We supply cleaning machines to contractors who look after supermarkets, clinics and schools. They cannot staff the night shift, so they need an autonomous floor scrubber dryer: it wets, scrubs and dries hard floors in one pass, finds its way among shelves and people, and returns to its station for power and water. Untrained cleaners change brushes and squeegee blades. With a flat battery, one person must be able to push it away. It works indoors, at 5 to 40 °C, amid detergent and dirty water.

The docking station exists. The robot meets it nose first: two long contact bars at heights of 475 and 515 mm; two short sensing contacts at 495 mm, 30 mm each side of centre; 28.8 V, up to 40 A; fresh water at 345 mm, 68 mm left of centre; a drain tray under the nose, 108 mm back and 108 mm left.

The maker works sheet metal and plastics. It cannot mould metal threads into tanks, and has few hands for deburring.

| Target | Value |
|---|---|
| Volume | 1,500 a year |
| Clear doorway | 850 mm |
| Length, height | at most 950, 1,200 mm |
| Aisle to turn round in | 1,200 mm |
| Dry mass | at most 170 kg |
| Clean, recovered water | 38, 36 litres |
| Scrubbed width | at least 400 mm |
| Load on brushes | at least 22 kg |
| Strip left along a wall | at most 30 mm |
| Top speed | 1.4 m/s |
| Ramp, full; holds unpowered | 8% |
| Work per charge | at least 1.5 h |
| Lift of brushes and squeegee in transit | at least 20 mm |
| Brush or blade change | 30 s each |
| Safety | IEC 63327, stop function PL d |
| Factory cost | at most €8,000 |

The designer's answer:

## What the ramp, the doorway and the water ask

I plan for 150 kg dry, so 188 kg with the clean tank full. An 8% ramp then pulls back with 188 × 9.81 × 0.08 = 148 N, and rolling at 2% adds 37 N. Water only moves from one tank to the other, so in normal work the two are never both full.

The worst steady push on any low part is the drive's own peak against an obstacle; knocks at speed are left to tests. On a level floor, the worst steady load on one drive wheel is half the laden weight, 922 N, if the front wheel unloads.

## Fitting a wide path into a short machine

| Question | Chosen | Considered | Why it loses |
|---|---|---|---|
| Scrubbing | two 224 mm discs abreast | one 400 mm disc | adds 176 mm: 1,026 mm long, over 950 |
| Drive | two hub motors, one front caster | gearmotors inboard | one as long as the brush motors (106 mm) ends 84 mm from the centre line, about 1 mm from the squeegee's springs when they swing |
| Pick-up | squeegee on a swinging arm | fixed squeegee | its tip is the widest point; a snag at 335 mm with 533 N puts 179 N m into the chassis |
| Dirty-water tank | its wall is the outer skin | tank behind covers | 8 mm of cover and gap a side costs about 2.5 litres, and more moulds |

From the front come caster, brushes, drive wheels and squeegee. The two wheels steer by their speed difference, so the robot turns about its axle, 528 mm behind the bumper's front. The bumper's corner sweeps a radius of about 532 mm.

The battery lies low on the floor plate, the clean tank on a shelf above it, and the recovery tank fills the rear. The electronics stand in a dry bay behind the front covers. The dock's water enters through that bay, so an aluminium duct walls its coupling off and drains through the floor.

## What each axis needs and gets

| Axis | Needs | Gets |
|---|---|---|
| Drive wheels, 150 mm | 185 N on the ramp, plus brush and squeegee drag | 2 × 10 N m / 0.075 m = 267 N rated, 533 N peak |
| Parking brakes | 148 N | 2 × 18 / 0.075 = 480 N |
| Each brush | 123 N × 0.4 friction × 0.083 m = 4.1 N m | 5 N m at 270 rpm |
| Deck lift | 13.5 kg, 132 N | 500 N |
| Squeegee lift | under 100 N: an estimated 6 kg, less than 200 mm behind its hinge, on a rope at 119 mm | 500 N |

The hub motor is gearless. Its fixed axle is bored 11 mm for the cable, and flats hold the torque in an 8 mm rail. At the rail, 922 N acts 58.5 mm out: 54 N m on a section of 701 mm³ gives 77 MPa. The notch at the flange's sharp corner, the nut's preload and kerb knocks come on top; fatigue under them has to be worked out before release, and the corner given a radius if it falls short. A 6005 bearing locates the wheel and a 6002 floats.

## Brushes that follow the floor

Four links, 145 mm long, keep the deck level. They swing about 6.3° below and above horizontal, so the deck hardly moves fore and aft over its 32 mm lift.

A rigid actuator would make brush load depend on every dip. I let its upper pin float 32 mm in a slot against two springs of 2.09 N/mm, stretched 9.5 mm at rest. With 18 mm of overrun they add 2 × 2.09 × 27.5 = 115 N to the deck's 132 N: 25 kg. At 6 mm it is 20 kg. The other 14 mm lets the deck ride over a sill.

The discs turn in opposite directions. Magnets hold each brush, and three pins drive it.

## A squeegee wider than the robot

The blades are 740 mm wide, with a roller at each tip. The squeegee swings 18° each way about a post 12 mm behind the axle, which brings a tip in from 374 to about 314 mm. Springs centre it. Two knobs clamp it in slots that open rearward, so a snagged squeegee can pull out. The force that this takes is to be tested: a snag at one tip would otherwise load the swing's stop with 533 × 274 / 34 = 4.3 kN. A wire rope lifts it and goes slack when it is down.

The front blade is notched to let water in; the rear one wipes. A 12 kPa fan draws the water in high up in the recovery tank, through a debris basket. A switch stops fan and pump at 36 litres, and a ball float guards the fan.

## Processes for 1,500 a year at this cost

The cost aim decides the tanks. Blow moulds for two tanks this size would burden each robot too much at this volume, so both are rotationally moulded. That asks for round corners, an even wall, and a handle loop moulded apart and welded on, because a mould of two halves cannot free it. Blind bosses with brass threads are spin-welded into the walls, since we cannot mould threads in.

For the same reason the frame is laser-cut and bent, without press tools. Several small cut parts are tumbled instead of filed; the long rails have their free edges broken on the mill.

| Pieces | Material | Process |
|---|---|---|
| Floor plate, rails, frames, chassis brackets | steel S235, 2 to 8 mm | laser, bend, weld, powder coat |
| Tanks; handle | HDPE, 6 mm; 4 mm | rotational moulding |
| Covers, skirts, lid, brush shroud | ABS, mostly 3 to 4 mm | injection moulding with draft |
| Wheel shell and cover | aluminium 6061-T6 | turned, anodised |
| Axle | 42CrMo4 | turned, zinc plated |
| Squeegee beam | aluminium A380 | die cast |
| Squeegee blades | natural rubber | die cut |
| Deck pins | stainless steel 304 | cold headed |
| Charging contacts | brass C260 | laser-cut, nickel plated |

Bought: battery, motor windings and magnets, brakes, brush motors, actuators, fan, pump, valves, casters, lidar, cameras, computer, servo drive and safety relay.

## Power, stopping and wiring

The battery holds 25.6 V × 70 Ah = 1,790 Wh. Brushes (300 W), fan (300 W), wheels (400 W) and the rest (about 120 W) are rated at 1,120 W together: 1.6 h before motor losses. Level floors take less.

The stop button and the bumper's pressure edge act on a safety relay. It takes the torque off the drive and drops the contactor and brakes, while the computer stays on. The edge works only on touch, and from top speed the brakes then need 188 × 1.4² / (2 × 480) = 0.38 m on the level and 0.55 m down the ramp, before reaction time and skidding. The robot backs away from its dock, so safety-rated scanners at nose and tail must stop it short of people both ways, yet let it dock and drive on unaided; their room and range have to be worked out, and they add cost.

Looms run down through grommets in the floor, with slack at the deck links and the lid hinge. Each loom has its own size of socket on the control board, and lid, lamps, handle and wheel motors part at in-line plugs. The suction hose has a free loop for the squeegee's swing and lift.

## Building it, and getting back in

The welded chassis takes caster, wheels, squeegee winch, fan and brush deck under its floor, then pump, battery, frames, clean tank and electronics above it. The sensor mast, cowl and recovery tank follow, then covers, bumper, lid and squeegee.

Brushes slide out under the raised shroud's rubber skirt. The strainer hangs below the floor, behind the right wheel. A latching lever behind each wheel frees its brake. The battery slides out to the left once the front and side covers, the left frame and its strap are off.

## Check against the brief

| Target | Verdict |
|---|---|
| Volume | processes chosen for 1,500 a year; capacity to be tested |
| Doorway | met: 749 mm over the rollers |
| Length, height | met: 850 mm, about 910 mm with the squeegee raised and fully swung; 1,075 mm |
| Aisle | met: about 1,065 mm |
| Dry mass | planned at 150 kg; the pieces' masses have to be added up |
| Water | met as drawn: 38 and 36 litres at the switches; with no margin for moulding tolerance, the first tanks must be measured and the switches moved if short |
| Scrubbed width | met: 450 mm overall; the bristles must splay to close 2 mm between the discs, to be tested |
| Brush load | met with new brushes: 25 kg; about 7 mm of wear brings it down to 22 kg, so stiffer springs or a wear limit must be settled |
| Strip along a wall | missed for scrubbing: 150 mm with the squeegee straight, over 80 mm at best; the squeegee itself wipes to within 5 mm |
| Speed | met: 178 rpm gives 1.4 m/s |
| Ramp | holding met; force met with brushes and squeegee raised; scrubbing uphill leaves 267 − 185 = 82 N for their drag, and if they take more, the motors must be stronger; grip on wet floors to be tested |
| Work per charge | to be tested: 1.6 h by the ratings, before motor losses; above about 1,190 W on average it needs a larger battery |
| Transit lift | met: brushes 32 mm, lowest blade tip about 26 mm |
| Changes | brushes to be timed; blades missed, about a minute, with four screws each |
| Pushing when flat | released by two levers; effort to be tested with brushes and squeegee down, as their lifts lock without power; if it is too great, the lifts need a hand release |
| Dock | met: contacts, coupling and spout at the given places; heating at 40 A, the dock relay's full rating, to be measured |
| Safety | missed: people are sensed too late; the stop's PL d has to be worked out from button to contactor, drive and brakes; the rest to be tested |
| 5 to 40 °C, wet | to be tested |
| Cost | not costed, which must be done before release, scanners included; rotational moulding and laser cutting serve it |

Centred brushes are my trade-off. Moving them to one side would help at walls, but rails, pump and floor harness would have to be laid out again. The 30 mm limit demands it all the same: the deck must move at least 150 − 30 = 120 mm to the right, and clearing drive wheel, bumper and skirt there has to be worked out; the pressure edge must also cover what then sticks out. The four blade screws clamp a long blade evenly, at the price of time. Hand latches must replace them; how few still grip evenly, and whether a change then takes under 30 s, is to be tested.

One electrical weakness remains. The control board's two lift drivers would pass 150 °C if they carried full current continuously in air of 45 °C. A full stroke lasts 50 / 10 = 5 s; the temperature rise is still to be measured. A jammed lift would hold the current on, so the board must cut it after 7 s, which leaves time for a slower stroke on a low battery, and try again only when someone presses Start; the model doesn't show this yet. The rise is to be measured over those 7 s too.

## Stops too late, scrubs too far from the wall

Scanners, shifted deck and blade latches are not yet in the model that follows. All three hold up its release: scanners for people's safety, deck and latches because the brief sets their limits.

design.py (build123d, millimetres) builds the pieces and their assembly, and ends with product, the parts list, where each made piece names the folder of its shop programs. Its other words: bodies: what moves as one, the first standing still; joins: how the copies of a body hold; joints: a tree, each at 0 in the pose drawn; flexible: thin and springy; rattles: tumbles in a closed room; stops: copies that meet at the end of a range; loops: pins that close a linkage; couples: gears, screws, belts and cables; rolls: how it runs on the floor; springs: their two ends; cables: drawn only; order: each copy with the way it comes from, and how far; show: about six seconds of the product at work; along: threaded on before the wire is fixed; carries: the load of its use; yearly: how many are made in a year; spec: the ratings, loads, sizes and flows of such a product; drives: what moves each axis; tools: tool points with their payload. Part 1 of 5:

FILE: design.py
"""Autonomous floor scrubber dryer: x runs rearward from the bumper, y to the robot's right, z up from the floor."""
import math
from functools import cache

from build123d import *


SIDES = (-1, 1)  # left, right
SUB, KEEP = Mode.SUBTRACT, Mode.INTERSECT
X, Y, Z = Vector(1, 0, 0), Vector(0, 1, 0), Vector(0, 0, 1)

# ---- Skin: plans are (height, x of the nose, x of the tail, points along the right side)
WALL, SHELL_WALL, POD_WALL, SEAM = 3, 4, 2.5, 1.5
CORNER_R, POD_CORNER_R = WALL / 2, POD_WALL / 2  # inside corners of the mouldings
SKIRT_LOW, SKIRT_STEP, SKIRT_TOP, FLOOR, EAVE, ROOF = 80, 110, 235, 242, 908, 990
BASE_PLAN = (SKIRT_LOW, 10, 838, ((20, 126), (70, 198), (133, 245), (238, 281), (390, 294), (499, 286), (612, 256), (708, 208), (828, 118)))
LOW_PLAN = (FLOOR, 24, 798, ((34, 120), (80, 191), (140, 239), (240, 278), (390, 294), (499, 286), (609, 256), (697, 212), (794, 128)))
HIGH_PLAN = (EAVE, 39, 756, ((48, 113), (88, 168), (145, 211), (243, 254), (385, 275), (503, 263), (600, 221), (675, 163), (752, 82)))
RIM_PLAN = (EAVE, 39, 822, ((48, 113), (88, 168), (145, 211), (243, 254), (385, 275), (508, 271), (630, 228), (728, 162), (816, 94)))
TOP_PLAN = (ROOF, 186, 703, ((190, 100), (214, 135), (250, 166), (308, 196), (405, 214), (503, 208), (592, 179), (654, 138), (700, 88)))
BODY, SKIRT, CROWN = (LOW_PLAN, HIGH_PLAN), (BASE_PLAN, LOW_PLAN), (RIM_PLAN, TOP_PLAN)
NOSE_SKIRT = tuple((*plan[:3], tuple((x, y + 4 * (x > 400)) for x, y in plan[3])) for plan in SKIRT)  # widens on to its joint, for draft
SKIRT_JOINT, PANEL_FRONT, TANK_FRONT, TANK_FOOT = 390, 355, 428, 500
STEP_LOW, STEP_HIGH = 518, 608  # the slanted step in the tank's front
SKIRT_SCREWS = [(x, z) for x in (367, 414) for z in (130, 210)]
SPOT_D, SPOT_Y = 18, 292.5  # spot faces of the skirt screws
ARCH_Y, ARCH_R, ARCH_BLEND, ARCH_FOOT_R = 307.5, 82, 118, 20
PANEL_SCREWS = {-1: [(395, 772), (470, 370), (369, 281)], 1: [(395, 772), (470, 481), (369, 281), (481, 257)]}
HATCH, HATCH_W, HATCH_H = (448, 349), 76, 169
HATCH_MAGNETS = [(HATCH[0], HATCH[1] + dz) for dz in (-62, 62)]
SHELL_TABS, TAB_X, TAB_W = (400, 690), 368, 24  # fixings under the side panels
SHUT_LEAN = 4  # where the halves of a mould shut on each other, they lean this much from the pull
NOSE_TABS, NOSE_TAB_Y, NOSE_TAB_T = (430, 865), 96, 2.1  # and behind the front panel
POD_X, POD_Z, POD_W, POD_Y, POD_TILT = 391, 851, 50, 274, 24
FRONT_POD_Z = 891
WINDOW_Z, WINDOW_W, WINDOW_H, WINDOW_X = 777, 168, 80, 53
HOOD_Z = 836
CONTACT_Z, CONTACT_W, CONTACT_H, CONTACT_X = 495, 126, 70, 29
NICHE_Z, NICHE_W, NICHE_H, NICHE_X = 345, 184, 85, 78
STEP_Z, STEP_W, STEP_H, STEP_X = 154, 180, 74, 44  # pocket in the front skirt
FRONT_SCREWS = [(s * y, z) for y, z in ((98, 707), (76, CONTACT_Z)) for s in SIDES]
BACK_ROWS = [(FLOOR, 793, 126), (350, 780, 125), (460, 767, 124), (570, 754, 122), (670, 744, 118), (735, 748, 106), (805, 755, 90), (860, 751, 90), (EAVE, 745, 92)]  # z, x, half width
BACK_DEPTH = 14
BACK_SCREWS = [(s * y, z) for y, z in ((104, 635), (108, 305), (74, 862)) for s in SIDES]
LAMP_Y, FRONT_LAMP_X, REAR_LAMP_Z = 77, 113, 268
FRONT_LAMP, REAR_LAMP = (78, 16), (60, 20)
LIDAR_BASE, LIDAR_TILT, LIDAR_D, LIDAR_H, LIDAR_PITCH = (104, 0, 974), 10, 96, 94, 52
LUG_TOP = 933
LID_SEAM = [(182, 1000), (186, 985), (204, 955), (222, LUG_TOP, 22), (411, LUG_TOP, 20), (TANK_FRONT, EAVE - 4)]
COWL_SCREW = (395, 240)
SCREEN_X, SCREEN_L, SCREEN_W, SCREEN_SINK = 556, 162, 226, 6
SCREEN_LIT, SCREEN_MODULE = (136, 217), (149, 229)  # 10.1 inch, 16:10; the module lies under the lid
GRIP_X, GRIP_L, GRIP_W, GRIP_DEPTH = 288, 76, 162, 24
BEACON, STOP, BUTTONS = (403, 0), (498, 150), [(573, 148), (603, 140)]
BEACON_HOLE = 22.5  # drilled; IEC 60947-5-1 asks 22.3 to 22.7
LINER_BOSSES = [(x, s * y, z) for x, y, z in ((447, 128, 972), (689, 76, 970)) for s in SIDES]

# ---- Tanks
TANK_WALL, TANK_R, TANK_SLOPE = 6, 9, 10
TANK_BACK, HINGE_FLAT = BACK_ROWS[-1][1] - BACK_DEPTH - 0.5, 874  # the rear face is flat from this height up, for the hinges
HANDLE_TIP, HANDLE_R, HANDLE_D, HANDLE_SLOPE = (808, 0, 945), 240, 46, 12
HANDLE_BUTTON_ANGLE, HANDLE_ROOT = 7.5, 686
WELD_U, WELD_STOCK, HANDLE_WALL = 130, 8, 4  # a mould of two halves cannot free the loop, so it is butt-welded to the tank this far behind its centre, and dressed flush
WING_H, WING_FLARE, WING_BLEND, LOOP_EDGE_R, LOOP_CORNER_R = 64, 8, 4, 16, 18
SUCTION_LOW, SUCTION_HIGH, SUCTION_D = (727, 153, FLOOR), (686, 166, 772), 42
DRAIN_LOW, DRAIN_HIGH, DRAIN_D = (748, -175, 300), (681, -175, 844), 33
DRAIN_FOOT = (714, -169, 237)
CHANNEL_Y = {-1: -151, 1: 129}
INLET = (644, SUCTION_HIGH[1], 818)
MOUTH_U, MOUTH_L, MOUTH_W = 140, 150, 250  # along the tank's top from its front edge
TANK_BOLTS = [(x, s * y) for x, y in ((664, 172), (735, 104)) for s in SIDES]
TANK_TIES = [(s * 240, z) for s in SIDES for z in (700, 820)]  # these take the handle's push to the side frames
STANDPIPE, OUTLET, DUMP = (612, -98), (722, -60), (545, -230)
GROOVE_Y, GROOVE_W, GROOVE_DEPTH, GROOVE_Z = (-150, 0, 150), 40, 24, (272, 878)  # grooves stiffen the front wall against the suction
REAR_GROOVE = [(750, 300), (708, 670, 300), (712, 826)]  # and one the rear wall: its floor
HOLLOW_SHIFT = (27, -15.5, 0)  # the skin, so moved, is the floor of the sunken side panel
FULL_MARK = (452, 75, 578)  # the level switch that trips at 36 litres
INSERTS = {5: (15, 15), 8: (22, 19)}  # blind HDPE bosses with a brass thread, spin-welded into the wall; thread: outside diameter and length
PIPE_PORT, SMALL_PORT, OVERFLOW_PORT, FILLER_PORT, LEAD_PORT = 48, 20, 28, 50, 8  # holes for the rubber grommets

# ---- Frame and running gear
PLATE_T = 8
PLATE_Z = FLOOR - PLATE_T
FRAME_Y, FRAME_T, FRAME_TOP = 262, 4, 900
MAST_X, MAST_Y, MAST_T, BULKHEAD_X = 62, 112, 4, 174
AXLE_X, WHEEL_R = 528, 75
HINGE_AT, HINGE_Y, LEAF_DROPS, LID_OPEN = (743, 0, 956), 42, (52, 72), 80


# ---- Construction aids

def xy(z=0):
    return Plane.XY.offset(z)


def xz(y=0):
    return Plane.XZ.offset(-y)


def yz(x=0):
    return Plane.YZ.offset(x)


def sin(a):
    return math.sin(math.radians(a))


def cos(a):
    return math.cos(math.radians(a))


def tan(a):
    return math.tan(math.radians(a))


def facing(point, way, across=None):
    """A place at point whose z runs along way."""
    return Plane(origin=Vector(point), z_dir=Vector(way), x_dir=across and Vector(across)).location


def block(x0, x1, y0, y1, z0, z1):
    return Solid.make_box(abs(x1 - x0), abs(y1 - y0), abs(z1 - z0), Plane((min(x0, x1), min(y0, y1), min(z0, z1))))


def peg(a, b, d, d_end=None):
    """A cylinder or cone from a to b."""
    a, b = Vector(a), Vector(b)
    at = Plane(origin=a, z_dir=b - a)
    return Solid.make_cone(d / 2, d_end / 2, (b - a).length, at) if d_end else Solid.make_cylinder(d / 2, (b - a).length, at)


def outline(*corners):
    """A flat face through corners (u, v) or (u, v, radius)."""
    pts, ends = [Vector(c[0], c[1]) for c in corners], []
    for k, c in enumerate(corners):
        a, b = (pts[k - 1] - pts[k]).normalized(), (pts[(k + 1) % len(pts)] - pts[k]).normalized()
        r, half = c[2] if len(c) > 2 else 0, a.get_angle(b) / 2
        ends.append((pts[k] + a * (r / tan(half)), pts[k] + (a + b).normalized() * (r / sin(half) - r), pts[k] + b * (r / tan(half))) if r else (pts[k],))
    edges = []
    for this, following in zip(ends, ends[1:] + ends[:1]):
        edges += [Edge.make_three_point_arc(*this)] if len(this) > 1 else []
        edges += [Edge.make_line(this[-1], following[0])] if (this[-1] - following[0]).length > 1e-6 else []
    return Face(Wire(edges))


def pad(u, v, w, h, r=0):
    """A rectangle about (u, v) with round corners."""
    return outline(*[(u + i * w / 2, v + j * h / 2, r) for i, j in ((-1, -1), (1, -1), (1, 1), (-1, 1))])


def beside(path, gap):
    """The path moved to its left by gap, with its radii following."""
    pts, out = [Vector(c[0], c[1]) for c in path], []
    ways = [(b - a).normalized() for a, b in zip(pts, pts[1:])]
    for k, c in enumerate(path):
        a, b = ways[max(k - 1, 0)], ways[min(k, len(ways) - 1)]
        p = pts[k] + Z.cross(a + b) * (gap / (1 + a.dot(b)))
        out.append((p.X, p.Y, c[2] - math.copysign(1, a.cross(b).Z) * gap) if len(c) > 2 else (p.X, p.Y))
    return out


def slab(plane, face, a, b):
    """The face, drawn on plane(a), carried to plane(b)."""
    return Solid.extrude(plane(a) * face, plane(b).origin - plane(a).origin)


def taper(*sections):
    """A ruled loft through (plane, face) pairs."""
    return Solid.make_loft([(plane * face).outer_wire() for plane, face in sections], ruled=True)


def folded(plane, path, t, a, b, r=None):
    """Sheet t thick to the left of path, bent to the inner radius r (t if left out), from plane(a) to plane(b)."""
    turns = [(q[0] - p[0]) * (s[1] - q[1]) - (q[1] - p[1]) * (s[0] - q[0]) for p, q, s in zip(path, path[1:], path[2:])]
    face = [path[0], *[(*q, (r or t) + t * (turn > 0)) for q, turn in zip(path[1:], turns)], path[-1]]
    return slab(plane, outline(*face, *beside(face, t)[::-1]), a, b)


def turned(*corners):
    """A body of revolution about z through corners (diameter, z) or (diameter, z, radius)."""
    return Solid.revolve(Plane.XZ * outline(*[(c[0] / 2, *c[1:]) for c in corners]), 360, Axis.Z)


def bore(places, d, depth=None):
    """Holes down the -z of each place, from 0.5 above it, in the part that is being built."""
    add([place * Solid.make_cylinder(d / 2, (depth or 12) + 0.5, xy(-(depth or 12))) for place in places], mode=SUB)


def ring(d, count, z=0, start=0):
    return [(d / 2 * cos(start + 360 * k / count), d / 2 * sin(start + 360 * k / count), z) for k in range(count)]


def on(points, way=Z):
    return [facing(p, way) for p in points]


def creases(part, edges, outside):
    """Those of the edges that are sharp outside, or sharp inside, corners of the part."""
    sharp, sides = [], {}
    for face in part.faces():
        for edge in face.edges():
            sides.setdefault(edge, []).append((face, edge))
    for edge in edges:
        normals, way = [face.normal_at(edge @ 0.5) for face, _ in sides[edge]], sides[edge][0][1] % 0.5
        if len(normals) == 2 and normals[0].get_angle(normals[1]) > 25 and (normals[0].cross(normals[1]).dot(way) > 0) == outside:
            sharp.append(edge)
    return sharp


def inside_corners(builder, room=None):
    """The sharp inside corners of the part that is being built, or those of them that lie in room."""
    return creases(builder.part, [e for e in builder.edges() if room is None or room.is_inside(e @ 0.5)], False)


def handed(part, side):
    return part if side > 0 else part.mirror(Plane.XZ)


# ---- The skin

def flank(plans, z, inset=0):
    """The right side's curve at height z, inset along the wall's normal, with the x of nose and tail."""
    low, high = plans
    f, rise = (z - low[0]) / (high[0] - low[0]), high[0] - low[0]
    steps = [0]
    for p, q in zip(low[3], low[3][1:]):
        steps.append(steps[-1] + math.dist(p, q))
    leans = [Vector(*q) - Vector(*p) for p, q in zip(low[3], high[3])]
    pts = [Vector(*p, z) + lean * f for p, lean in zip(low[3], leans)]
    curve = Edge.make_spline(pts, parameters=steps).geom_adaptor()
    inward = [Vector(curve.DN(s, 1)).normalized().cross(Z) for s in steps]
    pts = [p + n * (inset * math.hypot(1, lean.dot(n) / rise)) for p, n, lean in zip(pts, inward, leans)]
    nose, tail = (low[i] + (high[i] - low[i]) * f + way * inset * math.hypot(1, (high[i] - low[i]) / rise) for i, way in ((1, 1), (2, -1)))
    return Edge.make_spline(pts, parameters=steps), nose, tail


@cache
def hull(plans, inset, z0, z1):
    wires = []
    for z in (z0, z1):
        right, nose, tail = flank(plans, z, inset)
        left = right.mirror(Plane.XZ)
        wires.append(Wire([Edge.make_three_point_arc(left @ 0, (nose, 0, z), right @ 0), right, Edge.make_three_point_arc(right @ 1, (tail, 0, z), left @ 1), left]))
    return Solid.make_loft(wires, ruled=True)


def body(inset):
    return hull(BODY, inset, FLOOR - 40 + inset, ROOF - inset)


def skirt(inset, plans=SKIRT):
    return hull(plans, inset, SKIRT_LOW - 40 + inset, FLOOR + 40 - inset)


def skin_y(x, z, plans=BODY):
    """Half width of the skin."""
    curve, lo, hi = flank(plans, z)[0], 0, 1
    for _ in range(22):
        lo, hi = ((lo + hi) / 2, hi) if (curve @ ((lo + hi) / 2)).X < x else (lo, (lo + hi) / 2)
    return (curve @ lo).Y


def nose_x(y, z, plans=BODY):
    """x of the skin's front."""
    curve, nose, _ = flank(plans, z)
    return nose + ((curve @ 0).X - nose) * (y / (curve @ 0).Y) ** 2


@cache
def back_row(z):
    """x of the rear panel's crown, and its half width."""
    curve, lo, hi = Edge.make_spline([Vector(x, half, h) for h, x, half in BACK_ROWS]), 0, 1
    for _ in range(22):
        lo, hi = ((lo + hi) / 2, hi) if (curve @ ((lo + hi) / 2)).Z < z else (lo, (lo + hi) / 2)
    return (curve @ lo).X, (curve @ lo).Y


def tank_back(z):
    return TANK_BACK if z > BACK_ROWS[-3][0] else back_row(z)[0] - BACK_DEPTH - 0.5


def lamp_place(point, normal, along):
    normal = Vector(normal).normalized()
    return facing(point, normal, Vector(along) - normal * normal.dot(Vector(along)))


def front_lamp(side):
    low, high = (Vector(nose_x(LAMP_Y, z, CROWN), side * LAMP_Y, z) for z in (EAVE + 20, ROOF - 20))
    point = low + (high - low) * ((FRONT_LAMP_X - low.X) / (high.X - low.X))
    across = Vector(nose_x(LAMP_Y + 5, point.Z, CROWN) - nose_x(LAMP_Y - 5, point.Z, CROWN), side * 10, 0)
    return lamp_place(point, (high - low).cross(across) * side, high - low)


def rear_lamp(side):
    (x, half), lean = back_row(REAR_LAMP_Z), (back_row(REAR_LAMP_Z - 10)[0] - back_row(REAR_LAMP_Z + 10)[0]) / 20
    bend = 5 / (half - 6) ** 2
    return lamp_place((x - bend * LAMP_Y ** 2, side * LAMP_Y, REAR_LAMP_Z), (1, side * 2 * bend * LAMP_Y, lean), Y)


def lamp_slot(size, z0=-8, z1=4, play=0.1):
    return slab(xy, pad(0, 0, size[0] + 2 * play, size[1] + 2 * play, size[1] / 2 + play), z0, z1)


LIDAR_SEAT = Location(LIDAR_BASE, (0, -LIDAR_TILT, 0))
LIDAR_SCREWS = ring(LIDAR_PITCH * math.sqrt(2), 4, 0, 45)
TANK_TOP = Location((TANK_FRONT, 0, EAVE), (0, -TANK_SLOPE, 0))
HANDLE_PLANE = Location(HANDLE_TIP, (0, -HANDLE_SLOPE, 0)) * Location((-HANDLE_R, 0, 0))
TANK_EDGE = [(TANK_FRONT, ROOF + 20), (TANK_FRONT, STEP_HIGH, 40), (TANK_FOOT, STEP_LOW, 40), (TANK_FOOT, FLOOR - 60)]
PANEL_EDGE = [(TANK_FRONT + 20, 824), (PANEL_FRONT, 768, 28), (PANEL_FRONT, FLOOR - 60)]


# ---- Covers: ABS mouldings

def well(seat, way, depth, d):
    """A drafted screw well: the round that rises from seat along way."""
    return peg(seat, Vector(seat) + way * depth, d, d + depth * 0.035)


COUPLING_Y = -68  # the dock's water coupling


def seam_y(z):
    return flank(BODY, z)[0].start_point().Y


def pocket(z, w, h, r, floor_x, inset, lean=3):
    """A drafted pocket in the front, grown by inset; w by h at its floor, whose edge is rounded."""
    grow = 2 * floor_x * tan(lean)
    form = taper((yz(floor_x + inset), pad(0, z, w + 2 * inset, h + 2 * inset, r + inset)), (yz(0), pad(0, z, w + 2 * inset + grow, h + 2 * inset + grow, r + inset + grow / 2)))
    return form.fillet(CORNER_R + inset, form.edges().group_by(Axis.X)[-1])


def front_form(inset):
    return body(inset).cut(pocket(WINDOW_Z, WINDOW_W - 10, WINDOW_H - 10, 18, WINDOW_X, inset, 17), pocket(NICHE_Z, NICHE_W - 12, NICHE_H - 12, 18, NICHE_X, inset, 7))


def front_wells(inset):
    return [well((MAST_X - WALL + inset, y, z), -X, 40, 10.5 + 2 * inset * 0.8) for y, z in FRONT_SCREWS]


def make_front_panel():
    with BuildPart() as panel:
        add(body(0))
        add(front_form(WALL).cut(*front_wells(WALL)), mode=SUB)
        fillet(inside_corners(panel, block(0, NICHE_X, -MAST_Y, MAST_Y, FLOOR, EAVE)), CORNER_R)  # roots of pockets and wells
        add([pocket(WINDOW_Z, WINDOW_W - 10, WINDOW_H - 10, 18, WINDOW_X, 0, 17), pocket(NICHE_Z, NICHE_W - 12, NICHE_H - 12, 18, NICHE_X, 0, 7), *front_wells(0)], mode=SUB)
        add(slab(yz, outline(*[(s * (seam_y(z) - SEAM), z) for s, z in ((-1, FLOOR), (1, FLOOR), (1, EAVE - 1), (-1, EAVE - 1))]), 0, 110), mode=KEEP)
        for z, w, h, r, x in ((WINDOW_Z, WINDOW_W - 30, WINDOW_H - 30, 10, WINDOW_X), (NICHE_Z, 100, 34, 8, NICHE_X), (CONTACT_Z, CONTACT_W + 1, CONTACT_H + 1, 10, 25), (HOOD_Z, 100, 26, 4, 34), (FRONT_POD_Z - 6, 26, 26, 12, 36)):
            add(slab(yz, pad(0, z, w, h, r), x - 3, x + 12), mode=SUB)
        bore(on([(MAST_X - WALL, y, z) for y, z in FRONT_SCREWS], -X), 5.5)
        bore(on([(NICHE_X, COUPLING_Y, NICHE_Z)], -X), 16, 4)
    return panel.part


def tab_foot(z):
    x = PANEL_FRONT - SEAM - 0.5
    return outline((x, z - 11), (TAB_X + 9, z - 11, 5), (TAB_X + 9, z + 11, 5), (x, z + 11))


def tab_width(y):
    return TAB_W + 2 * (y - FRAME_Y) * tan(SHUT_LEAN)


def shell_tab(z):
    """A leg from the shell's rear edge to the frame, with a foot for one screw."""
    x = PANEL_FRONT - SEAM
    root = skin_y(x, z) - 2
    leg = taper((xz(FRAME_Y), pad(x - 0.4, z, 1.8, TAB_W)), (xz(root), pad(x - 1.3, z, 2.8, tab_width(root))))
    return leg.fuse(slab(xz, tab_foot(z), FRAME_Y, FRAME_Y + WALL))


def nose_tab(z):
    """A rib from the shell's front edge that lies on the mast's face."""
    return taper(*[(xz(y), pad(MAST_X - NOSE_TAB_T / 2, z, t, 30 + t)) for y, t in ((NOSE_TAB_Y - 10, 1.8), (NOSE_TAB_Y + 80, 3.4))]) & body(2)


def nose_relief(z):
    """The wall is thinner round the rib's root, where it would sink."""
    return taper(*[(xz(y), pad(MAST_X - 4, z, w, w + 22)) for y, w in ((NOSE_TAB_Y, 24), (NOSE_TAB_Y + 90, 18))]) & body(2.6)


def pod_notch(play):
    r = POD_W / 2 + play
    return outline((POD_X - r, EAVE + 10), (POD_X - r, POD_Z - 3 - r, r), (POD_X + r, POD_Z - 3 - r, r), (POD_X + r, EAVE + 10))


def make_front_shell(side, drilled=True):
    rear, edge = TANK_FRONT - SEAM, beside(PANEL_EDGE, -SEAM)
    with BuildPart() as shell:
        add(body(0))
        add(body(SHELL_WALL), mode=SUB)
        add(slab(xz, outline((0, FLOOR), (rear, FLOOR), (rear, EAVE - 1), (0, EAVE - 1)), 60, 320), mode=KEEP)
        add(slab(yz, outline((0, FLOOR - 9), *[(seam_y(z) + 0.3, z) for z in (FLOOR - 9, EAVE + 9)], (0, EAVE + 9)), -5, 110), mode=SUB)
        add([slab(xz, outline(*edge, (edge[0][0], edge[-1][1])), 200, 320), slab(xz, pod_notch(0.5), 200, 320)], mode=SUB)
        add([nose_relief(z) for z in NOSE_TABS], mode=SUB)
        add([shell_tab(z) for z in SHELL_TABS] + [nose_tab(z) for z in NOSE_TABS])
        bore(on([(TAB_X, FRAME_Y + WALL, z) for z in SHELL_TABS], Y), 5.5)
        if drilled:
            bore(on([(MAST_X - NOSE_TAB_T, NOSE_TAB_Y, z) for z in NOSE_TABS], -X), 5.5, 4)
    return handed(shell.part, side)


def panel_region(inset):
    rear, front = beside(TANK_EDGE, -SEAM - inset), beside(PANEL_EDGE, inset)
    return slab(xz, outline(*front, (TANK_FOOT + 20, FLOOR - 60), (TANK_FOOT + 20, front[0][1])), 200, 320) & slab(xz, outline(*rear, (300, FLOOR - 60), (300, ROOF + 20)), 190, 330)


def panel_wells(side, inset):
    return [well((x, FRAME_Y + WALL - inset, z), Y, 45, 10.5 + 2 * inset * 0.8) for x, z in PANEL_SCREWS[side]]


def make_side_panel(side):
    with BuildPart() as panel:
        add(body(0))
        add(body(WALL).cut(*panel_wells(side, WALL)), mode=SUB)
        add(panel_region(0), mode=KEEP)
        add(block(300, 600, 0, 400, 0, FLOOR), mode=SUB)
        add(block(300, 600, 220, 310, FLOOR - 5, 900).cut(body(1), panel_region(6)), mode=SUB)  # stepped edge
        add(panel_wells(side, 0), mode=SUB)
        bore(on([(x, FRAME_Y + WALL, z) for x, z in PANEL_SCREWS[side]], Y), 5.5)
        if side > 0:
            add(slab(xz, pad(*HATCH, HATCH_W + 2, HATCH_H + 2, HATCH_W / 2 + 1), 250, 320), mode=SUB)
    return handed(panel.part, side)


def make_hatch():
    with BuildPart() as hatch:
        add(body(-1))
        add(body(WALL - 1).cut(*[well((x, FRAME_Y, z), Y, 40, 16) for x, z in HATCH_MAGNETS]), mode=SUB)
        add(slab(xz, pad(*HATCH, HATCH_W, HATCH_H, HATCH_W / 2), 250, 320), mode=KEEP)
        fillet(inside_corners(hatch), CORNER_R)  # roots of the magnets' bosses
        add([peg((x, FRAME_Y - 1, z), (x, FRAME_Y + 3, z), 12.1) for x, z in HATCH_MAGNETS], mode=SUB)  # magnet seats
        add([peg((x, FRAME_Y + 2, z), (x, skin_y(x, z) - 3, z), 11, 10.3) for x, z in HATCH_MAGNETS], mode=SUB)
        add(slab(xz, pad(HATCH[0], HATCH[1] - HATCH_H / 2, 36, 12, 5), 250, 320), mode=SUB)  # finger notch
    return hatch.part


def front_skirt_form(inset):
    return skirt(inset, NOSE_SKIRT).cut(pocket(STEP_Z, STEP_W - 16, STEP_H - 16, 8, STEP_X, inset, 15))


def skirt_spots(ahead, sides):
    return [facing((x, s * SPOT_Y, z), Y * s) for x, z in SKIRT_SCREWS if (x < SKIRT_JOINT) == ahead for s in sides]


def spot_face():
    return turned((0, -6), (5.5, -6), (5.5, 0), (SPOT_D, 0), (SPOT_D, 4), (0, 4))


def make_front_skirt():
    end = SKIRT_JOINT - SEAM / 2
    with BuildPart() as part:
        add(front_skirt_form(0))
        add([p * spot_face() for p in skirt_spots(True, SIDES)], mode=SUB)
        add(front_skirt_form(WALL + 0.5), mode=SUB)
        fillet(inside_corners(part, block(0, STEP_X, -STEP_W, STEP_W, SKIRT_LOW, SKIRT_TOP)), CORNER_R)  # root of the pocket
        add(slab(xz, outline((0, SKIRT_LOW - 1), (238, SKIRT_LOW + 1), (243, SKIRT_STEP, 10), (end, SKIRT_STEP + 1.5), (end, SKIRT_TOP - 1), (0, SKIRT_TOP + 1)), -320, 320), mode=KEEP)
    return part.part


def rear_skirt_form(inset):
    top = ARCH_Y - inset
    arch = peg((AXLE_X, top - 75, WHEEL_R), (AXLE_X, top, WHEEL_R), 2 * ARCH_BLEND - inset * 1.3, 2 * ARCH_R - inset * 1.3)
    form = skirt(inset).fuse(arch).solid()
    return form.fillet(ARCH_FOOT_R + inset, creases(form, [e for e in form.edges() if (e @ 0.5).Y > 200 and (e @ 0.5).Z > SKIRT_STEP], False))


REAR_BAR_X, REAR_BAR_Y, REAR_BAR_Z = 794, 128, 219


def make_rear_skirt(side, drilled=True):
    start = SKIRT_JOINT + SEAM / 2
    with BuildPart() as part:
        add(rear_skirt_form(0))
        hollow = rear_skirt_form(WALL + 0.5)
        add(hollow.fillet(CORNER_R, creases(hollow, [e for e in hollow.edges() if abs((e @ 0.5).Y - ARCH_Y + WALL + 0.5) < 0.01], True)), mode=SUB)  # rounded inside the wheel's arch
        add(taper(*[(xz(y), outline((start + k, SKIRT_STEP + k), (614, SKIRT_STEP + k, 60), (724, 146 + k, 120), (803 - k, 212 + k), (REAR_BAR_X + 2 - k, SKIRT_TOP - k), (start + k, SKIRT_TOP - k)))
                    for y, k in ((REAR_BAR_Y + 4, 2.1), (320, -0.4))]), mode=KEEP)
        add(taper(*[(xz(y), pad(REAR_BAR_X - 4.5, REAR_BAR_Z, t, 11 + t)) for y, t in ((REAR_BAR_Y - 26, 2.3), (REAR_BAR_Y + 14, 3.2))]) & skirt(1))  # tab behind the rear bar
        if drilled:
            bore(on([(REAR_BAR_X - 3, REAR_BAR_Y - 16, REAR_BAR_Z)], X), 4.5)
        add([p * spot_face() for p in skirt_spots(False, [1])], mode=SUB)
    return handed(part.part, side)


@cache
def back_form(inset):
    wires = []
    for k in range(19):
        z = FLOOR + (EAVE - FLOOR) * k / 18
        x, half = back_row(z)
        x, foot, half = x - inset, x - BACK_DEPTH - 6 - inset, half - inset * 0.55
        a, b, c, d = (Vector(u, v, z) for u, v in ((foot, -half - 4), (x - 5, 6 - half), (x - 5, half - 6), (foot, half + 4)))
        wires.append(Wire([Edge.make_line(a, b), Edge.make_three_point_arc(b, (x, 0, z), c), Edge.make_line(c, d), Edge.make_line(d, a)]))
    return Solid.make_loft(wires)


def ahead_of_back(shift):
    """All that lies in front of the tank's rear face, moved rearward by shift."""
    pts = [Vector(x - BACK_DEPTH - 0.5 + shift, z) for z, x, _ in BACK_ROWS[:-2]] + [Vector(TANK_BACK + shift, HINGE_FLAT)]
    curve = Edge.make_spline(pts, [(pts[1] - pts[0]).normalized(), Y])
    a, b = curve @ 0, curve @ 1
    rest = [b, Vector(b.X, ROOF + 40), Vector(300, ROOF + 40), Vector(300, FLOOR - 50), Vector(a.X + 6, FLOOR - 50), a]
    return slab(xz, Face(Wire([curve, *[Edge.make_line(p, q) for p, q in zip(rest, rest[1:])]])), -340, 340)


def back_wells(inset):
    return [well((tank_back(z) + 4.5 - inset, y, z), X, 20, 10.5 + 2 * inset * 0.8) for y, z in BACK_SCREWS]


REAR_POD_Z = 738


def make_rear_panel():
    hollow = back_form(WALL)
    hollow = hollow.fillet(CORNER_R, hollow.edges().sort_by(SortBy.LENGTH)[-4:].sort_by(Axis.X)[-2:])  # between the crown and its flanks
    with BuildPart() as panel:
        add(back_form(0))
        add(hollow.cut(*back_wells(WALL)), mode=SUB)
        add([ahead_of_back(0.5), *back_wells(0)], mode=SUB)
        add(block(700, 820, -150, 150, FLOOR + 1, EAVE - 1), mode=KEEP)
        fillet([e for e in inside_corners(panel) if e.geom_type != GeomType.CIRCLE], CORNER_R)  # roots of the wells
        bore(on([(tank_back(z) + 4.5, y, z) for y, z in BACK_SCREWS], X), 5.5)
        add([rear_lamp(s) * lamp_slot(REAR_LAMP) for s in SIDES], mode=SUB)
        add(slab(yz, pad(0, REAR_POD_Z, 60, 24, 6), 735, 760), mode=SUB)
    return panel.part


@cache
def roof(inset):
    with BuildPart() as part:
        add(hull(CROWN, inset, EAVE - 14 - inset, ROOF - inset))
        fillet(part.edges().group_by(Axis.Z)[-1], 12 - inset)
    return part.part.solid()


def plinth(inset):
    top = Plane(LIDAR_SEAT * Location((0, 0, -inset)))
    return taper((xy(EAVE - 8 - inset), pad(130, 0, 182 - 2 * inset, 124 - 2 * inset, 9 - inset)), (top, pad(8, 0, 132 - 2 * inset, 114 - 2 * inset, 9 - inset)))


def cowl_form(inset):
    return roof(inset).fuse(plinth(inset))


def cowl_wells(inset):
    return [well((COWL_SCREW[0], s * COWL_SCREW[1], FRAME_TOP + WALL - inset), Z, 32 - inset * 0.2, 10.5 + 2 * inset * 0.8) for s in SIDES]


def cowl_lug(side):
    return pad(COWL_SCREW[0] - 2, side * (COWL_SCREW[1] + 5), 22, 32, 3)


def make_cowl():
    with BuildPart() as cowl:
        add(cowl_form(0))
        fillet(inside_corners(cowl), CORNER_R)  # round the plinth's foot
        add(cowl_form(WALL), mode=SUB)
        fillet(inside_corners(cowl, plinth(1) & block(0, 200, -70, 70, LUG_TOP, 1000)), CORNER_R)  # and under its top
        add(slab(xz, outline(*LID_SEAM, (0, EAVE - 4), (0, 1000)), -320, 320), mode=KEEP)
        add(block(0, 500, -320, 320, 800, EAVE), mode=SUB)
        add([slab(xy, cowl_lug(s), LUG_TOP - WALL, LUG_TOP) & roof(1) for s in SIDES])  # under the lid
        add(cowl_wells(WALL))
        add(cowl_wells(0), mode=SUB)
        bore(on([(COWL_SCREW[0], s * COWL_SCREW[1], FRAME_TOP + WALL) for s in SIDES]), 5.5)
        add([front_lamp(s) * lamp_slot(FRONT_LAMP) for s in SIDES], mode=SUB)
        bore([LIDAR_SEAT * p for p in on(LIDAR_SCREWS)], 5.5, 5)
        bore([LIDAR_SEAT], 20, 5)
    return cowl.part


def lid_pockets(inset):
    return [taper((xy(ROOF - depth - inset), pad(x, 0, l + 2 * inset - 2 * depth * tan(lean), w + 2 * inset - 2 * depth * tan(lean), r + inset)), (xy(ROOF + 1), pad(x, 0, l + 2 * inset, w + 2 * inset, r + inset + 1)))
            for x, l, w, r, depth, lean in ((SCREEN_X, SCREEN_L, SCREEN_W, 4, SCREEN_SINK, 15), (GRIP_X, GRIP_L, GRIP_W, 14, GRIP_DEPTH, 5))]


def lid_form(inset):
    return roof(inset).cut(*lid_pockets(inset))


GRIP_SCREWS = [(GRIP_X - 19, s * 58) for s in SIDES]


def make_lid():
    edge = beside(LID_SEAM[:-1] + [(TANK_FRONT + 6, EAVE - 14)], SEAM + 0.5)
    with BuildPart() as lid:
        add(lid_form(0))
        add(lid_form(WALL), mode=SUB)
        add(slab(xz, outline(*edge, (900, EAVE - 14), (900, 1000)), -320, 320), mode=KEEP)
        add(TANK_TOP * block(-20, 500, -320, 320, -150, SEAM), mode=SUB)
        add(block(HINGE_AT[0] - 15, 800, -HINGE_Y - 28, HINGE_Y + 28, 900, 1000), mode=SUB)  # room for the hinges
        add([peg((x, y, z), (x, y, ROOF - 2), 8, 8.6) for x, y, z in LINER_BOSSES])
        fillet(inside_corners(lid), CORNER_R)  # floors and roots of the pockets, and roots of the bosses
        add([peg((x, y, z - 1), (x, y, z + 14), 3.4, 3.2) for x, y, z in LINER_BOSSES], mode=SUB)
        add(slab(xy, pad(SCREEN_X, 0, SCREEN_LIT[0] + 2, SCREEN_LIT[1] + 1, 2), ROOF - 20, ROOF), mode=SUB)  # window for the screen's lit area
        bore(on([(*BEACON, ROOF)]), BEACON_HOLE)
        bore(on([(*STOP, ROOF)]), 22.3)
        bore(on([(*p, ROOF) for p in BUTTONS]), 19.2)
        bore(on([(*p, ROOF - GRIP_DEPTH) for p in GRIP_SCREWS]), 4.5)
    return lid.part


def make_grip():
    with BuildPart() as grip:
        add(slab(xy, pad(GRIP_X - 19, 0, 35, GRIP_W - 6, 16), ROOF - WALL, ROOF))
        add([peg((*p, ROOF - GRIP_DEPTH), (*p, ROOF - 2), 8, 8.6) for p in GRIP_SCREWS])
        add(taper(*[(xy(z), pad(GRIP_SCREWS[0][0], 0, t, 2 * GRIP_SCREWS[1][1] - 6)) for z, t in ((ROOF - WALL - 10, 1.6), (ROOF - WALL, 2))]))  # rib
        add([peg((*p, ROOF - GRIP_DEPTH - 1), (*p, ROOF - 4), 3.4, 3.1) for p in GRIP_SCREWS], mode=SUB)
    return grip.part


# A camera pod stands on z = 0 and looks along z, dipped toward -y.
POD_FACE = Location((0, -7, 17), (POD_TILT, 0, 0))


def pod_cone(inset):
    foot = Wire.make_circle(24.5 - inset * 1.1, xy(-3 - inset))
    return Solid.make_loft([foot, Wire.make_circle(16 - inset * 0.9, Plane(POD_FACE * Location((0, 0, -inset))))], ruled=True)


POD_BOSSES = [(s * 15, 29) for s in SIDES]


def make_side_pod():
    r, top = POD_W / 2, EAVE - 1 - POD_Z
    with BuildPart() as pod:
        add(slab(xy, outline((-r, top), (-r, -3 - r, r), (r, -3 - r, r), (r, top)), -2.5, 0))
        add(pod_cone(0) & block(-40, 40, -40, 40, -1, 40))
        add(pod_cone(POD_WALL), mode=SUB)
        add([peg((*p, FRAME_Y - POD_Y), (*p, -2), 7.6, 8) for p in POD_BOSSES])
        fillet(inside_corners(pod), POD_CORNER_R)
        add([peg((*p, FRAME_Y - POD_Y - 1), (*p, -2.5), 3.4, 3.2) for p in POD_BOSSES], mode=SUB)
        bore([POD_FACE], 15, 4)
    return pod.part


FRONT_POD = facing((nose_x(0, FRONT_POD_Z), 0, FRONT_POD_Z), -X, -Y)


def make_front_pod():
    with BuildPart() as pod:
        add(FRONT_POD * pod_cone(0))
        add([FRONT_POD * pod_cone(POD_WALL), body(-0.05), plinth(-0.1)], mode=SUB)
        bore([FRONT_POD * POD_FACE], 15, 4)
    return pod.part


def visor(profile, root, tip, inset):
    """A hood for a depth camera: its side profile (x, z), narrowing from root to tip (x, half width)."""
    way = math.copysign(1, tip[0] - root[0])
    plan = [(root[0] - way * (20 + inset), root[1] + 20 * (root[1] - tip[1]) / abs(tip[0] - root[0]) - inset), (tip[0] + way * 4, tip[1] - 1 - inset)]
    side = [(*c[:2], *[max(r, 1.2 * POD_CORNER_R) for r in c[2:]]) for c in beside(profile, inset)]
    return slab(xz, outline(*side), -120, 120) & slab(xy, outline(*plan, *[(x, -y) for x, y in plan[::-1]]), 600, 900)


HOOD = ([(52, 857), (24, 855, 4), (11, 834, 3), (52, 808)], (38, 74), (12, 64))
REAR_POD = ([(728, 696), (777, 730, 3), (743, 790)], (748, 84), (776, 68))


def visor_face(shape, k):
    """The middle of a hood's downward face, looking out."""
    a, b = (Vector(p[0], 0, p[1]) for p in shape[0][k:k + 2])
    tip, root = (a, b) if k else (b, a)
    return facing(tip + (root - tip).normalized() * 16, Y.cross(b - a), Y)


def make_visor(shape, face, under):
    with BuildPart() as hood:
        add(visor(*shape, 0))
        add([visor(*shape, POD_WALL), under], mode=SUB)
        fillet(inside_corners(hood), POD_CORNER_R)
        add(face * slab(xy, pad(0, 0, 90, 12, 3), -3.5, 1), mode=SUB)
    return hood.part


def make_front_hood():
    return make_visor(HOOD, visor_face(HOOD, 2), body(-0.05))


def make_rear_pod():
    return make_visor(REAR_POD, visor_face(REAR_POD, 0), back_form(-0.05).fuse(block(700, 738, -130, 130, 680, 800)))


# ---- Tanks: rotational mouldings

def soft_block(x0, x1, y0, y1, z0, z1, r, grow, rise=0):
    """A round-cornered pocket, whose ceiling rises to the rear at the mould's slope."""
    ends = x0 - grow, x1 + grow
    box = slab(xz, outline(*[(x, z0 - grow) for x in ends], *[(x, z1 + grow / cos(rise) + (x - x0) * tan(rise)) for x in ends[::-1]]), min(y0, y1) - grow, max(y0, y1) + grow)
    return box.fillet(r + grow, box.edges())


def hose_frame(low, high):
    return Location((low[0], 0, low[2]), (0, math.degrees(math.atan2(high[0] - low[0], high[2] - low[2])), 0))


def side_hollow(inset):
    """The sunken panel on the right side: steep at its front, running out toward the rear."""
    x, z = 590, 520
    y = skin_y(x, z)
    at = Plane(origin=(x, y, z), x_dir=(20, skin_y(x + 10, z) - skin_y(x - 10, z), 0), z_dir=Vector(0, skin_y(x, z + 50) - skin_y(x, z - 50), 100).cross(Vector(20, skin_y(x + 10, z) - skin_y(x - 10, z), 0)))
    edge = [(150, -265), (0, -226, 60), (-24, -165, 40), (-24, 180, 30), (150, 180)]
    scoop = taper((at.offset(-12 - inset * 1.04), outline(*beside(edge, -14))), (at.offset(12 - inset * 1.04), outline(*beside(edge, 70))))
    return scoop.cut(Location(HOLLOW_SHIFT) * body(inset))


def wing(inset, u0, u1):
    """The loop handle and the rib that carries its line along the tank's sides, from u0 to u1 behind its centre."""
    r, half = HANDLE_D / 2 - inset, WING_H / 2 - inset
    tip = HANDLE_R + r / sin(WING_FLARE)
    neck = 2 * (tip - half / tan(WING_FLARE))
    root = (HANDLE_ROOT - HANDLE_PLANE.position.X) / cos(HANDLE_SLOPE) - inset
    loop = peg((0, 0, -WING_H), (0, 0, WING_H), 2 * (HANDLE_R - r)).rotate(Axis.Z, 180) & block(root, 300, -300, 300, -WING_H, WING_H)
    loop = loop.fillet(LOOP_CORNER_R + inset, loop.edges().filter_by(Axis.Z))
    with BuildPart() as rib:
        add(turned((0, -half), (neck, -half), (2 * tip, 0, r), (neck, half), (0, half)).rotate(Axis.Z, 180))
        add(loop, mode=SUB)
        fillet([e for e in rib.edges(Select.NEW) if abs((e @ 0.5).Z) > r], LOOP_EDGE_R - inset)
    return HANDLE_PLANE * (rib.part.solid() & block(u0 + inset, u1 - inset, -300, 300, -WING_H, WING_H))


def groove(floor, y, way, inset):
    """An upright groove at y with round ends. Its floor (x, z) has the tank to its left, and it opens toward way along x."""
    (x0, z0), (x1, z1), out = floor[0], floor[-1], 80 * way
    path = beside([(x0 + out, z0 - 40 * way), (x0, z0, 30), *floor[1:-1], (x1, z1, 30), (x1 + out, z1 + 40 * way)], inset)
    profile = outline(*path, *[(x0 + 2 * out, z) for _, z in (path[-1], path[0])])
    cut = slab(xz, profile, y - GROOVE_W / 2 - inset, y + GROOVE_W / 2 + inset)
    return cut.fillet(6 + inset, [e for e in cut.edges() if abs((e @ 0).Y - (e @ 1).Y) < 1 and all(abs((e @ t).X - x0 - 2 * out) > 1 for t in (0, 1))])


FRONT_GROOVE = beside([(TANK_FRONT, GROOVE_Z[1]), *TANK_EDGE[1:3], (TANK_FOOT, GROOVE_Z[0])], GROOVE_DEPTH)


@cache
def tank_form(inset):
    edge = beside(TANK_EDGE, inset)
    with BuildPart() as tank:
        add(body(inset))
        add(ahead_of_back(-inset), mode=KEEP)
        add(slab(xz, outline(*edge, (900, FLOOR - 60), (900, ROOF + 20)), -330, 330), mode=KEEP)
        add([TANK_TOP * block(-60, 500, -330, 330, -inset, 300), block(400, 900, -330, 330, 0, FLOOR + inset)], mode=SUB)
        add([handed(side_hollow(inset), s) for s in SIDES], mode=SUB)
        add(hose_frame(SUCTION_LOW, SUCTION_HIGH) * soft_block(-26, 140, CHANNEL_Y[1], 330, -60, 560, 12, inset), mode=SUB)
        add(soft_block(INLET[0], 830, CHANNEL_Y[1] + 1, 330, 738, 858, 8, inset, HANDLE_SLOPE), mode=SUB)
        add(hose_frame(DRAIN_LOW, DRAIN_HIGH) * soft_block(-24, 140, CHANNEL_Y[-1], -330, -110, 556, 12, inset, 5), mode=SUB)
        add(soft_block(DRAIN_FOOT[0] - 24, 830, CHANNEL_Y[-1] - 1, -330, 180, 296, 14, inset, HANDLE_SLOPE), mode=SUB)
        add([groove(FRONT_GROOVE, y, -1, inset) for y in GROOVE_Y] + [groove(REAR_GROOVE, 0, 1, inset)], mode=SUB)
    form = tank.part.solid()
    form = form.fillet(TANK_R - inset, creases(form, form.edges(), True)).fuse(wing(inset, -95, WELD_U + WELD_STOCK)).solid()
    roots = [e for e in form.edges() if TANK_FOOT < (e @ 0.5).X < HANDLE_ROOT + 20 and abs((HANDLE_PLANE.inverse() * Location(e @ 0.5)).position.Z) < WING_H / 2]
    return form.fillet(WING_BLEND + inset, creases(form, roots, False))


def clip_places():
    low, high = Vector(DRAIN_LOW), Vector(DRAIN_HIGH)
    return [low + (high - low) * f for f in (0.05, 0.84)]


TANK_SEATS = {  # the faces of the inserts, by what they hold
    "floor": on([(*p, FLOOR) for p in TANK_BOLTS], -Z), "ties": on([(TANK_FRONT, *p) for p in TANK_TIES], -X),
    "panel": on([(tank_back(z) + 1.5, y, z) for y, z in BACK_SCREWS], X), "clips": on([(p.X, CHANNEL_Y[-1], p.Z) for p in clip_places()], -Y),
    "hinges": on([(TANK_BACK, s * HINGE_Y + dy, HINGE_AT[2] - drop) for s in SIDES for drop in LEAF_DROPS for dy in (-14, 14)], X)}
TANK_INSERTS = [(place, 8 if name in ("floor", "ties") else 5) for name, places in TANK_SEATS.items() for place in places]
HANDLE_BUTTONS = [HANDLE_PLANE * Location((0, 0, 0), (0, 0, s * HANDLE_BUTTON_ANGLE)) * facing((HANDLE_R + HANDLE_D / 2, 0, 0), X, -Z) for s in SIDES]
HANDLE_WAY = facing((TANK_BACK, 77, 890), X)  # for the buttons' lead, behind the rear panel


def tank_ports():
    """Each hole in the recovery tank with its diameter."""
    pipes = [facing(INLET, X), *on([(*p, FLOOR) for p in (STANDPIPE, OUTLET, DUMP)], -Z)]
    return [*[(place, PIPE_PORT) for place in pipes], (facing(FULL_MARK, (STEP_LOW - STEP_HIGH, 0, TANK_FRONT - TANK_FOOT)), SMALL_PORT), (HANDLE_WAY, LEAD_PORT),
            *[(place, INSERTS[size][0]) for place, size in TANK_INSERTS]]


def make_recovery_tank():
    with BuildPart() as tank:
        add(tank_form(0))
        add(tank_form(TANK_WALL), mode=SUB)
        add(TANK_TOP * slab(xy, pad(MOUTH_U, 0, MOUTH_L, MOUTH_W, 30), -TANK_WALL - 2, 2), mode=SUB)
        for place, d in tank_ports():
            bore([place], d, TANK_WALL + 3)
        add([HANDLE_PLANE * block(WELD_U, WELD_U + 20, s * 158, s * 250, -40, 40) for s in SIDES], mode=SUB)  # weld faces
    return tank.part

def handle_form(inset):
    return wing(inset, WELD_U - WELD_STOCK, 300)


def make_handle():
    with BuildPart() as handle:
        add(handle_form(0))
        add([handle_form(HANDLE_WALL), HANDLE_PLANE * block(0, WELD_U, -300, 300, -WING_H, WING_H)], mode=SUB)
        bore(HANDLE_BUTTONS, 12, HANDLE_WALL + 4)
    return handle.part


SOLUTION_BOX = (184, 420, 213, 473, 920)  # x0, x1, half width, z0, z1: 38 litres to the full switch, 39.7 to the overflow
SOLUTION_INSERTS = [(place, 5) for place in on([(x, s * 150, SOLUTION_BOX[3]) for x in (240, 362) for s in SIDES], -Z)]
FILLER, SOLUTION_OUT, SOLUTION_LEVEL, SOLUTION_FULL, DOCK_FILL, OVERFLOW = (362, -120), (235, 70), (235, -70), (235, 40), (280, -165), (305, 146)


def solution_form(inset):
    x0, x1, half, z0, z1 = SOLUTION_BOX
    with BuildPart() as tank:
        add(block(x0 + inset, x1 - inset, inset - half, half - inset, z0 + inset, z1 - inset))
        fillet(tank.edges(), 22 - inset)
        add([peg((x, -260, z), (x, 260, z), 2 * (60 + inset)) for x in (x0 - 56, x1 + 56) for z in (617, 761)], mode=SUB)  # stiffening grooves
    return tank.part.solid()


def solution_ports():
    z0, z1 = SOLUTION_BOX[3:]
    small = on([(*p, z0) for p in (SOLUTION_LEVEL, SOLUTION_OUT)], -Z) + [facing((*SOLUTION_FULL, z1), Z), facing((*DOCK_FILL, z1), Z, -Y)]
    return [(facing((*FILLER, z1), Z), FILLER_PORT), (facing((*OVERFLOW, z1), Z, Y), OVERFLOW_PORT), *[(place, SMALL_PORT) for place in small],
            *[(place, INSERTS[size][0]) for place, size in SOLUTION_INSERTS]]


def make_solution_tank():
    with BuildPart() as tank:
        add(solution_form(0))
        add(solution_form(TANK_WALL), mode=SUB)
        for place, d in solution_ports():
            bore([place], d, 7)
    return tank.part


# ---- Chassis and tower: laser-cut, bent steel
RAIL_Y, RAIL_T = 190, 8
CASTER_X, CASTER_TRAIL, CASTER_H, CASTER_R = 93, 24, 100, 37.5  # swung round, the wheel clears the bumper bar by 12
CASTER_Y, CASTER_T, STAY_T = 86, 8, 6
CASTER_BOLTS = [(CASTER_X + i * 25.75, j * 30.75) for i in SIDES for j in SIDES]
BRUSH_X, BRUSH_Y, BRUSH_D = 344, 113, 224
LINK, LINK_DROP, LINK_PITCH, CHEEK_Y, CHEEK_T = 145, 6.3, 60, 38, 4
DECK_PINS = [(BRUSH_X, 122 + k * LINK_PITCH) for k in (0, 1)]
HANGER_PINS = [(x - LINK * cos(LINK_DROP), z + LINK * sin(LINK_DROP)) for x, z in DECK_PINS]
STROKE, ACTUATOR_SHUT = 50, 158
LIFT = 32  # of the stroke raises deck or squeegee off the floor
OVERRUN = STROKE - LIFT  # stretches the deck's springs, or slackens the squeegee's rope for its swing
FLOAT = OVERRUN + 14  # the float pin's travel: at full stroke the deck can still rise 14 over a sill or a ramp's crest
LIFT_PIN = (285, 156)
LIFT_TOP = (LIFT_PIN[0], LIFT_PIN[1] + ACTUATOR_SHUT + LIFT)
DECK_SPRING_Y, DECK_POST_Z = 54, 255
HANGER_X = 183
BEAM_Z, BEAM_X, SWING_X, STOP_R, STOP_D = 112, (482, 583), 540, 34, 12
SWING = 18  # the squeegee's beam then stands 5 clear of the tyre
SPRING_Z, FRONT_POST, REAR_POST = 70, (SWING_X, 70), (652, 58)
ROPE_X, PULLEY_R, WINCH_Z = 693, 18, 208
WINCH_X = 432
BUMPER_Z, BUMPER_HANGER_T = 66, 8
BUMPER_HALF = [(238, 271), (140, 239, 260), (74, 191, 190), (27, 124, 90)]
BUMPER_PATH = [*BUMPER_HALF, (19, 0, 900), *[(c[0], -c[1], *c[2:]) for c in BUMPER_HALF[::-1]]]
BATTERY = (322, 492, 150, FLOOR + 2, FLOOR + 217)  # x0, x1, half width, z0, z1
SHELF_T, SEAT_T, PAD_GAP = 5, 4, 2
TERMINALS = on([(BATTERY[0], s * 70, BATTERY[4] - 45) for s in SIDES], -X)
SHELF_Z = SOLUTION_BOX[3] - SHELF_T
PUMP, VALVE, FILL_VALVE, FILTER = (240, 125), (299, 146), (240, -150), (628, 122)
SPOUT, SPOUT_EARS = (108, -CASTER_Y - 22, 165), (192, 214)  # it empties the recovery tank into the dock's tray, under the nose
DUCT_X, DUCT_Y, DUCT_T = (86, 122), -48, 3
FAN_LUGS = [(STANDPIPE[0] + x, STANDPIPE[1] + y) for x, y, _ in ring(152, 3, 0, 20)]
ELBOW_EARS, VALVE_EARS, VALVE_EAR_R = (90, 240), (35, 215), 39
ELBOW_Z, VALVE_Z = 205, 190  # their barbs; the raised squeegee swings under the elbow
FLOOR_WAYS = [(140, 0, 52), (300, -80, 34), (300, 80, 34), (298, 226, 34)]  # cable and hose holes in the chassis: x, y, d
DUCT_DRAIN = (104, -66, 20)
SOUND_HOLES = [(104 + 18 * i, 145 + 18 * j, FLOOR) for i in range(3) for j in range(3)]

# Where the screws go: each place is the face under a head, its z away from the work.
AT = {
    "Frame screw": on([(x, s * 244, FLOOR + FRAME_T) for x in (355, 465) for s in SIDES] + [(BULKHEAD_X - 16, s * y, FLOOR + FRAME_T) for y in (90, 160) for s in SIDES]),
    "Shelf screw": [facing((x, s * FRAME_Y, SHELF_Z + 23), Y * s) for x in (385, 440) for s in SIDES] + on([(BULKHEAD_X, s * 165, SHELF_Z - 18) for s in SIDES], -X),
    "Mast screw": on([(BULKHEAD_X - MAST_T, s * (MAST_Y + 14), z) for z in (290, 580, 870) for s in SIDES], -X),
    "Strap screw": on([(x, s * 169, FLOOR + 4.5) for x in (385, 429) for s in SIDES]),
    "Tank washer": on([(*p, PLATE_Z) for p in TANK_BOLTS], -Z), "Tie washer": on([(TANK_FRONT - FRAME_T, *p) for p in TANK_TIES], -X),
    "Solution washer": [p * Location((0, 0, SHELF_T)) for p, _ in SOLUTION_INSERTS],
    "Caster screw": on([(*p, CASTER_H - 2.5) for p in CASTER_BOLTS], -Z),
    "Fan screw": on([(*p, PLATE_Z - 9) for p in FAN_LUGS], -Z),
    "Valve screw": on([(x + VALVE_EAR_R * cos(a), y + VALVE_EAR_R * sin(a), PLATE_Z - 4) for (x, y), ears in ((DUMP, VALVE_EARS), (OUTLET, ELBOW_EARS)) for a in ears], -Z),
    "Filter screw": on([(FILTER[0], FILTER[1] + s * 32, PLATE_Z - 4) for s in SIDES], -Z),
    "Spout screw": on([(SPOUT[0], -CASTER_Y - 4, z) for z in SPOUT_EARS], -Y),
    "Duct screw": on([(DUCT_X[0] - 9, -MAST_Y, z) for z in (275, 355)], -Y),
    "Deck anchor": [facing((LIFT_TOP[0], s * (DECK_SPRING_Y + 12), DECK_POST_Z), Y * s) for s in SIDES],
    "Winch screw": on([(x, y, PLATE_Z - 3) for x, y in ((440, -38), (472, -38), (440, 38), (690, 38))], -Z),
    "Tail screw": on([(764, s * 60, PLATE_Z - 3) for s in SIDES], -Z),
    "Actuator screw": [facing((WINCH_X + 29, s * 25, WINCH_Z - dz), Y * s) for dz in (0, 38) for s in SIDES],
    "Wet screw": on([(PUMP[0] + i * 30, PUMP[1] + j * 38, FLOOR + 4) for i in SIDES for j in SIDES] + [(x, y + j * 30, FLOOR + 4) for x, y in (VALVE, FILL_VALVE) for j in SIDES]),
    "Skirt screw": skirt_spots(True, SIDES) + skirt_spots(False, SIDES),
    "Rear bar screw": on([(REAR_BAR_X, s * (REAR_BAR_Y - 16), REAR_BAR_Z) for s in SIDES], X),
    "Shell screw": [facing((TAB_X, s * (FRAME_Y + WALL), z), Y * s) for s in SIDES for z in SHELL_TABS],
    "Nose screw": on([(MAST_X - NOSE_TAB_T, s * NOSE_TAB_Y, z) for s in SIDES for z in NOSE_TABS], -X),
    "Side screw": [facing((x, s * (FRAME_Y + WALL), z), Y * s) for s in SIDES for x, z in PANEL_SCREWS[s]],
    "Front screw": on([(MAST_X - WALL, y, z) for y, z in FRONT_SCREWS], -X),
    "Rear screw": on([(tank_back(z) + 4.5, y, z) for y, z in BACK_SCREWS], X),
    "Cowl screw": on([(COWL_SCREW[0], s * COWL_SCREW[1], FRAME_TOP + WALL) for s in SIDES]),
